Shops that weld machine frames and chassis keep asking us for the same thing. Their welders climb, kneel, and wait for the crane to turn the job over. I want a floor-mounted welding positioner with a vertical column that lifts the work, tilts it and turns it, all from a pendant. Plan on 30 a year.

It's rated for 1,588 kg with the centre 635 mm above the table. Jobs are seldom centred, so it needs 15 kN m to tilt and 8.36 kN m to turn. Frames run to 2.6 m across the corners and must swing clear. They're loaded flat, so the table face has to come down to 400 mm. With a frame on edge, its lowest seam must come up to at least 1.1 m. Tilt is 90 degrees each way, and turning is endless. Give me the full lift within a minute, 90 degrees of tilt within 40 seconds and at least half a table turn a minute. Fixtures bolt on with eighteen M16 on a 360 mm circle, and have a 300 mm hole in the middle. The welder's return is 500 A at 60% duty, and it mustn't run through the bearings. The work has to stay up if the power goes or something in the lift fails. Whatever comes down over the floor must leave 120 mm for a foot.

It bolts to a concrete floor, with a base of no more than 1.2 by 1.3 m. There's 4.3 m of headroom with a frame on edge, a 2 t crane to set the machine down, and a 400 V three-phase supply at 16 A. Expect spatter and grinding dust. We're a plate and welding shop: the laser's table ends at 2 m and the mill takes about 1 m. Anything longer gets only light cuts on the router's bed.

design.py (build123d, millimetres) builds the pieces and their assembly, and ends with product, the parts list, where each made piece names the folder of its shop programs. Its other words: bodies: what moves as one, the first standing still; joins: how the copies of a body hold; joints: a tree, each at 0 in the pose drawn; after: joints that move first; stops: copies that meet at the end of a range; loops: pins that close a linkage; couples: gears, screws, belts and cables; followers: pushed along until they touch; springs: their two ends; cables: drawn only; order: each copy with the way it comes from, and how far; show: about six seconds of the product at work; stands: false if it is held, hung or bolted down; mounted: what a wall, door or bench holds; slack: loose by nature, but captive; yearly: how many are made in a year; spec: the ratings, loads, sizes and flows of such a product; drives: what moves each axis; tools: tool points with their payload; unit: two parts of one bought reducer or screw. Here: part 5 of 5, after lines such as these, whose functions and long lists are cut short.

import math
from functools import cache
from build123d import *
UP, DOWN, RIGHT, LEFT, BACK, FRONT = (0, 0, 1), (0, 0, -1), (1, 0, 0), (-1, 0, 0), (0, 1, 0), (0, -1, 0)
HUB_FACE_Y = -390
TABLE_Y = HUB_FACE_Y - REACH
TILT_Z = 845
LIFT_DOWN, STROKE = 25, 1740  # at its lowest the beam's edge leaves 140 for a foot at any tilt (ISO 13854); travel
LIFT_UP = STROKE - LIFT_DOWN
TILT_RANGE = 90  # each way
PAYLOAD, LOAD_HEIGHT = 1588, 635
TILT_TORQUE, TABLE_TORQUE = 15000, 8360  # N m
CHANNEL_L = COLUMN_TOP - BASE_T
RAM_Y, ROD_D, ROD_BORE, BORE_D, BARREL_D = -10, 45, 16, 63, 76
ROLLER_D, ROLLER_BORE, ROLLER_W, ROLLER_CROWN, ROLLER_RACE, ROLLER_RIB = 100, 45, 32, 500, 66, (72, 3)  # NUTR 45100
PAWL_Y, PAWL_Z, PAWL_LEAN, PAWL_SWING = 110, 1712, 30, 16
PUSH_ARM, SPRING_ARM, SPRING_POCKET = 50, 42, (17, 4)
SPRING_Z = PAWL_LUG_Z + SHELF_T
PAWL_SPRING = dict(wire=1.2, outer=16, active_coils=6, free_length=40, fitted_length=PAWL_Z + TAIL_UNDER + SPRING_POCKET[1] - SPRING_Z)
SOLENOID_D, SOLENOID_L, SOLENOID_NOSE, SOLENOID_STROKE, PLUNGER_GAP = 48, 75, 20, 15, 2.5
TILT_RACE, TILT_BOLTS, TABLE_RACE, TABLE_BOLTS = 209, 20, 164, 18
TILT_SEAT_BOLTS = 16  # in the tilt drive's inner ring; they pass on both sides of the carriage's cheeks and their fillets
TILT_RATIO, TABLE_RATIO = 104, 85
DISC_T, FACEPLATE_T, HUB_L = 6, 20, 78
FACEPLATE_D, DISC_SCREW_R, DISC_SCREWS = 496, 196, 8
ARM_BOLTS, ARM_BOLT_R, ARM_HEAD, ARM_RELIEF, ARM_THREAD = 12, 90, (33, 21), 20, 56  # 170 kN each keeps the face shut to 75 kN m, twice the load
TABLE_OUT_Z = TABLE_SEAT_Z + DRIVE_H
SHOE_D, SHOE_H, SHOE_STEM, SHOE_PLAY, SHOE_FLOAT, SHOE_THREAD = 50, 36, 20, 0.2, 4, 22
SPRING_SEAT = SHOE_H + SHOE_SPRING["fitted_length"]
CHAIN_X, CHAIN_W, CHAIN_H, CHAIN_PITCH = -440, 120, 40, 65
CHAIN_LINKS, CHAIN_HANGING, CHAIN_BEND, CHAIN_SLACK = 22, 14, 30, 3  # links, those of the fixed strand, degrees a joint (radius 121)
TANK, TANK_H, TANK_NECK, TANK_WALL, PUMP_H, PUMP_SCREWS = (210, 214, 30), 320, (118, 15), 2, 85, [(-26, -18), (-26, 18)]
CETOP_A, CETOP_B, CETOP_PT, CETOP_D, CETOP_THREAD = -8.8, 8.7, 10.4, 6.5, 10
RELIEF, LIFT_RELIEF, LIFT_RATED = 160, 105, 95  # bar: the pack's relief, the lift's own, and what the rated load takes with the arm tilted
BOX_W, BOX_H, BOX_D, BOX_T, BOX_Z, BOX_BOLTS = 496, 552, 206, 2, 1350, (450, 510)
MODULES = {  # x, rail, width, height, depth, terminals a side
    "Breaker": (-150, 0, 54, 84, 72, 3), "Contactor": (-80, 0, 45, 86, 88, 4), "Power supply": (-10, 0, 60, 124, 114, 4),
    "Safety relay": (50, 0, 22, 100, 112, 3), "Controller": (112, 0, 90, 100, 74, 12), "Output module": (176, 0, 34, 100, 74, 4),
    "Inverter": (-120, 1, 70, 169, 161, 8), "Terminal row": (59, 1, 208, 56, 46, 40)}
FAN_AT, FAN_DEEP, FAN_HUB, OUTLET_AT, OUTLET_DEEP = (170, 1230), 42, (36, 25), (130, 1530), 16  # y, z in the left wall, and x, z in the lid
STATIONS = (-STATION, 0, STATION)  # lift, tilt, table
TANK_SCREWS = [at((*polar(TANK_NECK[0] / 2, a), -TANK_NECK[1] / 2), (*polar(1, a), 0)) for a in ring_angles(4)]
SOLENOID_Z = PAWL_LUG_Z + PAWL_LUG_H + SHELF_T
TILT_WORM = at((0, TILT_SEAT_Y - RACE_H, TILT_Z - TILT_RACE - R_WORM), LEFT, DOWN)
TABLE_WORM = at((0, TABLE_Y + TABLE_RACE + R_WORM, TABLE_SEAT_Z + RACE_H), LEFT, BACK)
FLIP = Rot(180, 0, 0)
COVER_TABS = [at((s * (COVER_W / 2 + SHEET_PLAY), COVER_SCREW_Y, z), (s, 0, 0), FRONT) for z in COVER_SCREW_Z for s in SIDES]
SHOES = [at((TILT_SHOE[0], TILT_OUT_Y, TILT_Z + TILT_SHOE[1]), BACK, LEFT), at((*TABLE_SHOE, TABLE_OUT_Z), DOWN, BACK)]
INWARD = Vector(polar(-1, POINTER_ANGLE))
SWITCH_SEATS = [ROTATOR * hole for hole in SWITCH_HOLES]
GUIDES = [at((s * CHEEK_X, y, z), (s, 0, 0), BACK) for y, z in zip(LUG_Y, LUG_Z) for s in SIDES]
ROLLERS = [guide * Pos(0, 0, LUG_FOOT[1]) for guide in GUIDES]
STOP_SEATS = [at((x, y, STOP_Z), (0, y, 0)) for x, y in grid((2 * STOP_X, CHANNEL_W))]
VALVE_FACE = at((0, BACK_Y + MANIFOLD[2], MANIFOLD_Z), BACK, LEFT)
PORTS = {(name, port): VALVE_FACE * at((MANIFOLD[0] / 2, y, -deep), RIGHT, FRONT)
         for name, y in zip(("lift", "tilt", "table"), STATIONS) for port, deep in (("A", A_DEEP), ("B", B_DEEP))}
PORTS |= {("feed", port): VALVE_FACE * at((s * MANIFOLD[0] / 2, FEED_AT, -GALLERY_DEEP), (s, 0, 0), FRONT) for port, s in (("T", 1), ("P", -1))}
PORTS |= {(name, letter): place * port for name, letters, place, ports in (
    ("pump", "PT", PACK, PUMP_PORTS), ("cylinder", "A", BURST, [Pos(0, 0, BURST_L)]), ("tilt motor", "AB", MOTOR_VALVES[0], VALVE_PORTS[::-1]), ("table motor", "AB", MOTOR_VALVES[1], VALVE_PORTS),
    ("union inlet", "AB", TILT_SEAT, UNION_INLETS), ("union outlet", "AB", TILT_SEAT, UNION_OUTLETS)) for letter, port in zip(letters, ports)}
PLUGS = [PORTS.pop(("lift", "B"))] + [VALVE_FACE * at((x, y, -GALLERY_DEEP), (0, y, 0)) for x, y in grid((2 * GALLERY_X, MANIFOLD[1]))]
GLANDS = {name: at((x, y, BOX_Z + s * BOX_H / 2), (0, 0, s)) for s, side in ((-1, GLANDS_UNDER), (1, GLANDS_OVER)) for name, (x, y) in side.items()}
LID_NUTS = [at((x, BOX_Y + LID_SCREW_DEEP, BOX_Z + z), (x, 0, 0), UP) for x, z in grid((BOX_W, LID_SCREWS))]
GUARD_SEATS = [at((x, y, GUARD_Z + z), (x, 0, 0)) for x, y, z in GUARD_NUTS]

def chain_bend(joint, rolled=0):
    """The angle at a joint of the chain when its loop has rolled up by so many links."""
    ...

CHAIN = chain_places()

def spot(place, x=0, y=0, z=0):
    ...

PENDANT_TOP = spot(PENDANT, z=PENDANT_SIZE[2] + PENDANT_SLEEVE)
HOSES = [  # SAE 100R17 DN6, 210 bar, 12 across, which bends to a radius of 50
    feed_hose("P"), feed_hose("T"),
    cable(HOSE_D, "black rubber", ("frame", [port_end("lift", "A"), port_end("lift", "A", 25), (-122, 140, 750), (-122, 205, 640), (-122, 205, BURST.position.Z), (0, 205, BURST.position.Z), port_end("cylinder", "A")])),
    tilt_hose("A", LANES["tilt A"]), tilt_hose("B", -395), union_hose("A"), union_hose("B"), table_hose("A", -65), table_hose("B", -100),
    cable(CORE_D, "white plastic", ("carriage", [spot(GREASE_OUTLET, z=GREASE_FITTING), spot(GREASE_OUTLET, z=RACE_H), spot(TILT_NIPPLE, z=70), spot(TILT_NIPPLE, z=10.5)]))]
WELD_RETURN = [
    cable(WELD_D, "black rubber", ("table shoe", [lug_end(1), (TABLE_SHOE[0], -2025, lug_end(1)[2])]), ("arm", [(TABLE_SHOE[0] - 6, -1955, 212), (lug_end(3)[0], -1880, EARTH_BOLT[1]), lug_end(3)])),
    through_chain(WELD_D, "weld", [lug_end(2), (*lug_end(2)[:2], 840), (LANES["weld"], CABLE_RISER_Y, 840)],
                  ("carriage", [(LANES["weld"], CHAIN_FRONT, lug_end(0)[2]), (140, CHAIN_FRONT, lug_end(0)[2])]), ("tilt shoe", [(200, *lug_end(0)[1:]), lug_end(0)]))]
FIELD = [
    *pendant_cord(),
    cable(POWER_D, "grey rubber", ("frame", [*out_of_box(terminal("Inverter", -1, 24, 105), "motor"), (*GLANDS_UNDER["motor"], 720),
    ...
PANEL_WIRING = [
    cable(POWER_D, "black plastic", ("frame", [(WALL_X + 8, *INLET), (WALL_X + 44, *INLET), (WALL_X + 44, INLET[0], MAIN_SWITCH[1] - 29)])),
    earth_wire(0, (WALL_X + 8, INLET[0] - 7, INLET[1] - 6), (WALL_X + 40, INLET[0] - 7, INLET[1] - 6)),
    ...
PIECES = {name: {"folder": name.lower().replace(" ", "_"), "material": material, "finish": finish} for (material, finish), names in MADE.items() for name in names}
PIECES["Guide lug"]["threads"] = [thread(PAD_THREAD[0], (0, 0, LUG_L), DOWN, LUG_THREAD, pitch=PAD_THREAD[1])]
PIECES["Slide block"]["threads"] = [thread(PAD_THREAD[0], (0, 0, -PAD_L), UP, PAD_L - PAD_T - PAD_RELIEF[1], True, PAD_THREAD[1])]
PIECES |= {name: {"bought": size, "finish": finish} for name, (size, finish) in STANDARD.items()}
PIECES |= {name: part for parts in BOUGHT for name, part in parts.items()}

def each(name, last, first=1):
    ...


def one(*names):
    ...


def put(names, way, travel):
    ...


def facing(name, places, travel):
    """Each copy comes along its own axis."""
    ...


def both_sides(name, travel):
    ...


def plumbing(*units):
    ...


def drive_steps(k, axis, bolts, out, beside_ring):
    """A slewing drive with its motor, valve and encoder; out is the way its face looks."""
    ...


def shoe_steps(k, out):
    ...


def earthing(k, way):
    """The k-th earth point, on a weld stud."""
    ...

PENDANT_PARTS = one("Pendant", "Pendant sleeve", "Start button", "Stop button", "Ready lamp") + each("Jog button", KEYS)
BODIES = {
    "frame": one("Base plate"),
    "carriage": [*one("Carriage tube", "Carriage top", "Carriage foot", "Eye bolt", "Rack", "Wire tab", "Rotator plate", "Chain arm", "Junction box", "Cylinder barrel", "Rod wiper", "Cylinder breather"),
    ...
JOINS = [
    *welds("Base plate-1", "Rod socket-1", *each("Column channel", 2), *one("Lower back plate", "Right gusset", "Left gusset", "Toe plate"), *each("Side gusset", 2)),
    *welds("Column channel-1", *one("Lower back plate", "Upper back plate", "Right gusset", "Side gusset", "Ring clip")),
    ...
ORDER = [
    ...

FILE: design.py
    put(["Ring clip-1", "Lifting ring-1"], RIGHT, 50), put(["Ring clip-2", "Lifting ring-2"], LEFT, 50), *earthing(3, BACK), put("Gusset trim-1", LEFT, 25),
    put(each("Anchor washer", 4), UP, 20), put(each("Anchor bolt", 4), UP, 90),
    # carriage and cylinder go in from above; the cylinder comes out again while the carriage rests on the pawl
    {"group": "carriage", "steps": [
        {"put": one("Carriage tube")}, put("Carriage top-1", UP, 30), put("Carriage foot-1", DOWN, 30), put("Rack-1", BACK, 40), put("Wire tab-1", BACK, 40), *both_sides("Carriage cheek", 40),
        *facing("Guide lug", GUIDES, 40), put("Rotator plate-1", FRONT, 40), put("Chain arm-1", LEFT, 40),
        *[put([f"Roller ring-{k}", f"Guide roller-{k}"], guide.z_axis.direction, 45) for k, guide in enumerate(GUIDES, 1)],
        *facing("Roller circlip", GUIDES, 15), *facing("Slide block", GUIDES, 30), *facing("Block screw", GUIDES, 55),
        put("Junction box-1", LEFT, 30), put(each("Junction screw", 2), LEFT, 45), put("Eye bolt-1", UP, 30),
        *both_sides("Cheek trim", 25), put("Remote nipple-1", BACK, 20), put("Grease fitting-1", FRONT, 20)]},
    put("@carriage", UP, CHANNEL_L - 60), put(one("Cylinder rod", "Piston seal", "Cylinder barrel", "Rod wiper", "Cylinder breather"), UP, CHANNEL_L + 20), put(each("Cylinder bolt", 4), UP, 45),
    put("Burst valve-1", BACK, 110), *plumbing("cylinder"), put(each("Stop block", 2), UP, 50),
    *facing("Stop washer", STOP_SEATS, 15), *facing("Stop bolt", STOP_SEATS, 45), *both_sides("Key plug", 15),
    # fall arrest and height sensor
    put("Spring peg-1", UP, 15), put("Pawl spring-1", UP, 15), {"put": one("Pawl"), "path": [(0, 15, 0), (0, 0, 16), (0, 150, 0)]}, put("Pawl pin-1", RIGHT, 70), *both_sides("Pawl shim", 15), *both_sides("Pawl circlip", 15),
    put(one("Solenoid", "Solenoid plunger"), UP, 90), put("Pawl hood-1", BACK, 120), put(each("Hood screw", 4), BACK, 20), put("Height sensor-1", BACK, 45), put(each("Sensor screw", 2), BACK, 25),
    put(each("Cable clip", 2), BACK, 15), put(each("Clip screw", 2), BACK, 15),
    put(one("Chain fixed end", "Chain moving end"), LEFT, 130), put(each("Chain screw", 8), FRONT, 40),
    *[{"put": each("Chain link", CHAIN_LINKS)[k::2], "in_place": "threaded"} for k in range(2)],
    # rotator
    *drive_steps(1, "Tilt", TILT_SEAT_BOLTS, FRONT, DOWN), put(one("Union shaft", "Union housing"), FRONT, 180), put(each("Union screw", 4), FRONT, 40), *plumbing("union inlet"),
    *facing("Switch bracket", SWITCH_SEATS[::2], 20), *facing("Bracket screw", SWITCH_SEATS, 20),
    put(each("Proximity switch", 2), FRONT, 50), put(each("Switch nut", 4)[::2], BACK, 25), put(each("Switch nut", 4)[1::2], FRONT, 40), put(each("Faceplate dowel", 2), FRONT, 25),
    {"group": "faceplate", "steps": [{"put": one("Faceplate")}, put("Hub-1", FRONT, 20), put("Tilt disc-1", BACK, 20), put(each("Disc screw", DISC_SCREWS), FRONT, 35)]},
    put("@faceplate", FRONT, 170), put(each("Faceplate bolt", TILT_BOLTS), FRONT, 60), put("Arm dowel-1", FRONT, 30),
    {"group": "shoe", "steps": [{"put": one("Shoe bracket")}, put("Shoe sleeve-1", RIGHT, 40), *shoe_steps(1, FRONT)]},
    put("@shoe", RIGHT, 100), put(each("Shoe screw", 2), BACK, 35),
    # the arm is welded on its back with the box open, so that the top skin and the ribs join the upright from both sides; the bottom skin, which is in compression, closes it.
    # The pointer goes in once the table's seat has been skimmed.
    {"group": "top skin", "steps": [{"put": one("Top skin")}, put("Plug nut-1", DOWN, 20)]},
    {"group": "arm", "steps": [
        {"put": one("Upright")}, put("@top skin", FRONT, 30), put(each("Beam rib", 3), DOWN, 30), put("Table seat-1", DOWN, 30), put("Beam rim-1", DOWN, 30),
        put(each("Arm cheek", 2), FRONT, 30), put("Knee brace-1", UP, 8), put("Bottom skin-1", DOWN, 30), put("Shoe sleeve-2", RIGHT, 30), put("Shoe gusset-1", UP, 40), put("Table pointer-1", UP, 80),
        put(one("Root trim", "Knee trim", "Tip trim"), UP, 20)]},
    put("@arm", FRONT, 70), put(each("Arm bolt", ARM_BOLTS), FRONT, 110), *plumbing("union outlet"),
    *drive_steps(2, "Table", TABLE_BOLTS, UP, BACK), *shoe_steps(2, UP), put("Switch nut-5", UP, 60), put("Proximity switch-3", INWARD, 55), put("Switch nut-6", INWARD, 20),
    put("Plug washer-1", UP, 15), put("Plug spacer-1", UP, 15), put("Plug screw-1", UP, 50), put("Table disc-1", UP, 50), put(each("Table screw", 3), UP, 40),
    *[put(copy, RIGHT, 30) for copy in ("Cable lug-4", "Lug washer-4", "Earth bolt-1")], *[put(copy, LEFT, 30) for copy in ("Return insulator-1", "Cable lug-3", "Lug washer-3", "Terminal bolt-1")],

    # power unit and valves
    {"group": "power pack", "steps": [
        {"put": one("Pump block")}, put("Gear pump-1", DOWN, 60), put(each("Pump screw", 2), DOWN, 110), put("Oil tank-1", DOWN, TANK_H), *facing("Tank screw", TANK_SCREWS, 20),
        put("Pump motor-1", UP, 70), put(each("Flange screw", 4), UP, 30), put("Oil thermostat-1", BACK, 45), put(one("Drain plug", "Sight glass"), BACK, 25), *plumbing("pump")]},
    put("@power pack", BACK, 500), put(each("Pack bolt", 4), BACK, 30), put("Oil filter-1", BACK, 25), put("Filler cap-1", UP, 25),
    {"group": "valves", "steps": [
        {"put": one("Manifold")}, *plumbing("lift", "tilt", "table", "feed"), *facing("Port plug", PLUGS, 20), put("Lift relief-1", BACK, 20),
        put(one("Lift valve") + each("Rotator valve", 2), BACK, 20), put(each("Valve screw", 8), BACK, 60), put(each("Lift valve screw", 4), BACK, 100)]},
    put("@valves", BACK, 250), put(each("Manifold screw", 4), BACK, 100),
    # control box and pendant
    {"group": "box", "steps": [{"put": one("Box body")}, *earthing(1, BACK), *facing("Lid nut", LID_NUTS, 15),
                               *facing("Cable gland", GLANDS.values(), 15), *facing("Gland nut", [g * FLIP for g in GLANDS.values()], 15)]},
    put("@box", BACK, 120), {"put": each("Box bolt", 2), "path": [(0, -50, 0), (150, 0, 0)]}, put(each("Box bolt", 4, 3), FRONT, 50), put(each("Box nut", 4), BACK, 30),
    put("Hook bar-1", DOWN, 20), put(each("Hook bar screw", 2), DOWN, 50), put("Cord hook-1", RIGHT, 90), put("Hook bolt-1", FRONT, 30),
    {"group": "panel", "steps": [{"put": one("Box panel")}, put(each("DIN rail", 2), BACK, 20), put(each("Rail screw", 4), BACK, 20),
                                 *[put(copy, BACK, 15) for copy in one("Earth lock washer", "Earth terminal", "Earth screw")], put(each("Panel nut", 5), FRONT, 15), put(one(*MODULES), BACK, 20)]},
    put("@panel", BACK, BOX_D + 10), put(each("Box nut", 8, 5), BACK, 20),
    put(one("Mains inlet", "Switch handle"), LEFT, 20), put(one("Inlet nut", "Main switch"), RIGHT, 15), put("Filter fan-1", LEFT, FAN_DEEP + 5), put(PENDANT_PARTS, RIGHT, 80),
    # lid and covers, once hoses and cables are laid
    {"group": "lid", "steps": [{"put": one("Box lid")}, *earthing(2, FRONT), put("Lid gasket-1", FRONT, 35), put("Outlet filter-1", BACK, OUTLET_DEEP + 5)]},
    put("@lid", BACK, 40), *facing("Lid clamp", LID_NUTS, 15), *facing("Lid screw", LID_NUTS, 20),
    {"group": "guard", "steps": [{"put": one("Pump guard")}, *facing("Guard nut", GUARD_SEATS, 20)]},
    put("@guard", BACK, 400), *facing("Guard screw", GUARD_SEATS, 35),     {"group": "cover", "steps": [{"put": one("Arm cover")}, *facing("Cover tab", COVER_TABS, 20)]},
    put("@cover", FRONT, 130), *facing("Cover screw", COVER_TABS, 25)]

TILT_AXIS, TABLE_FACE = (0, HUB_FACE_Y, TILT_Z), (0, TABLE_Y, TABLE_OUT_Z + DISC_T)
SPRING_Y = PAWL_Y + SPRING_ARM
CHAIN_BODIES = ["frame", *[f"chain link {k}" for k in range(1, CHAIN_LINKS + 1)]]
CHAIN_JOINTS = [{"name": f"chain {k}", "type": "hinge", "on": CHAIN_BODIES[k], "moves": CHAIN_BODIES[k + 1], "at": spot(CHAIN[k + 1]), "axis": LEFT, "limp": True,
                 "range": [-CHAIN_SLACK - chain_bend(k), CHAIN_BEND - chain_bend(k)]} for k in range(CHAIN_LINKS)]
SHOW_LINKS = 7
RAM_AREA = math.pi * BORE_D ** 2 / 4
PASSAGES = [(("feed", "P"), (0, STATIONS[2] - CETOP_PT)), (("feed", "T"), (0, STATIONS[2] + CETOP_PT)), (("lift", "A"), (CETOP_A, STATIONS[0]))]


def lifted(links):
    """The carriage moves two pitches for each link that rolls through the chain's loop."""
    rolling = range(CHAIN_HANGING - SHOW_LINKS, CHAIN_LINKS)
    return {"move": {"lift": 2 * CHAIN_PITCH * links, **{f"chain {k}": chain_bend(k, links) - chain_bend(k) for k in rolling}}, "seconds": 0.18, "steady": True}


product = {
    "name": "Three-axis elevating L-arm welding positioner, 1,588 kg",
    "yearly": 30,
    "pieces": PIECES,
    "bodies": BODIES,
    "joins": JOINS,
    "joints": [
        {"name": "lift", "type": "slide", "on": "frame", "moves": "carriage", "at": (0, RAM_Y, TILT_Z), "axis": UP, "range": [-LIFT_DOWN, LIFT_UP], "after": {"pawl release": SOLENOID_STROKE}},
        {"name": "tilt", "type": "hinge", "on": "carriage", "moves": "arm", "at": TILT_AXIS, "axis": BACK, "range": [-TILT_RANGE, TILT_RANGE]},
        {"name": "table", "type": "hinge", "on": "arm", "moves": "table", "at": TABLE_FACE, "axis": UP},
        {"name": "tilt worm", "type": "hinge", "on": "carriage", "moves": "tilt worm", "at": spot(TILT_WORM), "axis": LEFT},
        {"name": "table worm", "type": "hinge", "on": "arm", "moves": "table worm", "at": spot(TABLE_WORM), "axis": LEFT},
        {"name": "tilt shoe", "type": "slide", "on": "carriage", "moves": "tilt shoe", "at": spot(SHOES[0]), "axis": FRONT, "range": [-SHOE_FLOAT, SHOE_FLOAT]},
        {"name": "table shoe", "type": "slide", "on": "arm", "moves": "table shoe", "at": spot(SHOES[1]), "axis": UP, "range": [-SHOE_FLOAT, SHOE_FLOAT]},
        {"name": "pawl", "type": "hinge", "on": "frame", "moves": "pawl", "at": (0, PAWL_Y, PAWL_Z), "axis": LEFT, "range": [0, PAWL_SWING]},
        {"name": "pawl release", "type": "slide", "on": "frame", "moves": "plunger", "at": (0, PAWL_Y + PUSH_ARM, SOLENOID_Z), "axis": DOWN, "range": [0, SOLENOID_STROKE]},
        {"name": "pendant", "type": "ball", "on": "frame", "moves": "pendant", "at": PENDANT_TOP, "axis": UP, "slack": True},
        *[{"name": f"roller {k}", "type": "hinge", "on": "carriage", "moves": f"roller {k}", "at": spot(roller, z=ROLLER_W / 2), "axis": RIGHT} for k, roller in enumerate(ROLLERS, 1)],
        *CHAIN_JOINTS],
    "loops": [{"between": [CHAIN_BODIES[-1], "carriage"], "at": spot(CHAIN[-1]), "axis": LEFT}],
    "stops": [
        {"joint": "lift", "at": -LIFT_DOWN, "between": one("Cylinder barrel", "Cylinder rod")},
        {"joint": "lift", "at": LIFT_UP, "between": ["Guide roller-3", "Stop block-1"]},
        {"joint": "pawl release", "at": 0, "between": one("Solenoid plunger", "Solenoid")},
        {"joint": "pawl release", "at": SOLENOID_STROKE, "between": one("Solenoid plunger", "Solenoid")}],
    "couples": [
        {"follows": "tilt worm", "drive": "tilt", "ratio": TILT_RATIO, "between": one("Tilt worm", "Tilt gear ring"), "unit": True},
        {"follows": "table worm", "drive": "table", "ratio": TABLE_RATIO, "between": one("Table worm", "Table gear ring"), "unit": True},
        *[{"follows": f"roller {k}", "drive": "lift", "between": [f"Guide roller-{k}", f"Wear strip-{k}"], "friction": True} for k in range(1, 5)]],
    "followers": [
        {"joint": "pawl", "between": one("Pawl", "Rack", "Solenoid plunger", "Upper back plate"), "toward": -1},
        {"joint": "tilt shoe", "between": one("Ground shoe", "Tilt disc"), "toward": 1},
        {"joint": "table shoe", "between": ["Ground shoe-2", "Table disc-1"], "toward": 1}],
    "springs": [
        {"copy": "Pawl spring-1", "from": ["frame", (0, SPRING_Y, SPRING_Z)], "to": ["pawl", (0, SPRING_Y, SPRING_Z + PAWL_SPRING["fitted_length"])]},
        {"copy": "Shoe spring-1", "from": ["tilt shoe", spot(SHOES[0], z=SHOE_H)], "to": ["carriage", spot(SHOES[0], z=SPRING_SEAT)]},
        {"copy": "Shoe spring-2", "from": ["table shoe", spot(SHOES[1], z=SHOE_H)], "to": ["arm", spot(SHOES[1], z=SPRING_SEAT)]}],
    # The pump runs only while a button is held, and the inverter sets it to the flow that the axis takes: 1.8 to 11 l/min at 500 to 2,900 rpm. So it works at the load's
    # pressure, and the relief stays shut; at the relief it would ask 3.45 of the motor's 4 kW. A table turn at 0.2 rpm puts 0.25 kW into the oil, 3 K; the thermostat stops the pump at 65 C.
    # Oil and filter are changed in place, with the guard off: the tank drains at its back into a tray on the base, and the filter spins off the block.
    # Lift: 31 cm2 on 6.5 l/min. The rated load takes 76 bar, and 95 against the slide blocks at the rated tilt torque. The lift's own relief opens at 105, which is 24.7 kN at the table,
    # 49 kN m on the tilt bearing and 37 kN on a roller; if the height doesn't rise, the controller stops the pump and flashes the lamp.
    # Each roller bears 25 kN, 31 with the load off centre: 1,550 and 1,680 MPa under its crown, and 1,780 at the relief, on strips that first yield at 2,000.
    # Each slide block bears 20 kN at the rated tilt torque, and weight still lowers the carriage at a friction of 0.5 on them.
    # To lower, the controller lifts 10 mm off the pawl, draws it, and opens the valve; the pawl catches within 90 mm.
    # Rotators: 200 cm3 at 85% into a worm at 40%, on 135 and 92 bar; their cross-port reliefs open at 160 and 100. The tilt bearing takes 40 kN m with the load off centre.
    # No axis has a friction brake: a shut poppet valve and the pawl hold the lift, self-locking worms and counterbalance valves the rotators
    "drives": [
        {"joint": "lift", "by": one("Cylinder rod", "Cylinder barrel"), "rated": round(RAM_AREA * LIFT_RATED / 10, -2), "peak": round(RAM_AREA * LIFT_RELIEF / 10, -2), "speed": 35, "brake": True},
        {"joint": "tilt", "by": one("Orbital motor", "Motor shaft"), "rated": TILT_TORQUE, "peak": 18000, "speed": 3, "brake": True},
        {"joint": "table", "by": ["Orbital motor-2", "Motor shaft-2"], "rated": TABLE_TORQUE, "peak": 9200, "speed": 3.7, "brake": True},
        {"joint": "pawl release", "by": one("Solenoid", "Solenoid plunger"), "rated": 40, "peak": 40, "speed": 100}],
    "tools": [{"on": "Table disc-1", "at": (*TABLE_FACE[:2], TABLE_FACE[2] + LOAD_HEIGHT), "payload_kg": PAYLOAD}],
    # 400 V, three phases, 16 A: inlet, main switch, breaker; from there contactor and inverter to the pump motor (7.8 A, 4 x 1.5 mm2, screened), and the 24 V supply. Earth goes to a panel stud.
    # Through the rail and its earth blocks it reaches studs on the box, the lid and the column; the pump motor has its own core.
    # 24 V 10 A, always on, through 4 A fuses in the terminal row: pendant, height sensor, the box's fan and the carriage's junction box; direct: safety relay and controller (1 A in all).
    # At full power the box loses 180 W, 150 of them in the inverter; walls and fan each carry off 5 W/K, so its air rises 18 K.
    # 24 V through the safety relay: the output module. The pendant's stop button opens it, so the pump stops, the valves shut and the pawl falls in.
    # Output module, 2 A a channel: the contactor's coil, raise, lower, two tilt and two table coils (1.25 A each, on their valve's lead) and the pawl solenoid (1.25 A, on its own lead).
    # Controller inputs: pendant buttons (yellow cord), height sensor and oil thermostat (a lead each), both encoders, both tilt limits, which trip at 92 degrees,
    # and the table home switch (leads to the junction box, trunk through the chain). Its analogue output gives the inverter its speed.
    # Weld return, 500 A at 60% duty on 120 mm2: table disc, shoe, cable, arm, tilt disc, shoe, cable through the chain, terminal on the left gusset. Each shoe presses with 375 N on
    # a pickled, greased track. The shoes slide in phenolic bushes and the terminal stands on an insulator, so no path leads through the tilt race, the union, the rollers or the ram.
    # The table's shoe and its 0.3 m of cable shunt the table's race: 0.15 V stands across it, too little to melt a contact.
    "cables": HOSES + WELD_RETURN + FIELD + PANEL_WIRING,
    "order": ORDER,
    "show": [
        *[lifted(k + 1) for k in range(SHOW_LINKS)],
        {"move": {"tilt": 90, "table": 90}, "seconds": 1.3},
        {"move": {"tilt": -45, "table": 270}, "seconds": 1.6},
        {"move": {"tilt": 0, "table": 360, "pawl release": SOLENOID_STROKE}, "seconds": 0.7},
        *[lifted(k) for k in reversed(range(SHOW_LINKS))],
        {"move": {"pawl release": 0}, "seconds": 0.2}],
    "stands": False,
    "mounted": one("Base plate") + each("Anchor bolt", 4),
    "spec": {
        "grams": 1600000,
        "volts": 400, "watts": 5000,
        "loads": [{"on": "Table gear ring-1", "newtons": round(PAYLOAD * 9.81), "way": DOWN}, {"joint": "tilt", "newton_metres": TILT_TORQUE},
                  {"joint": "table", "newton_metres": TABLE_TORQUE}, {"in": "Manifold-1", "bar": RELIEF}],
        "flows": [{"of": "oil", "bar": RELIEF, "bore": 6, "in": spot(PORTS[mouth], z=-16), "out": spot(VALVE_FACE, *seat, -2)} for mouth, seat in PASSAGES]},
}
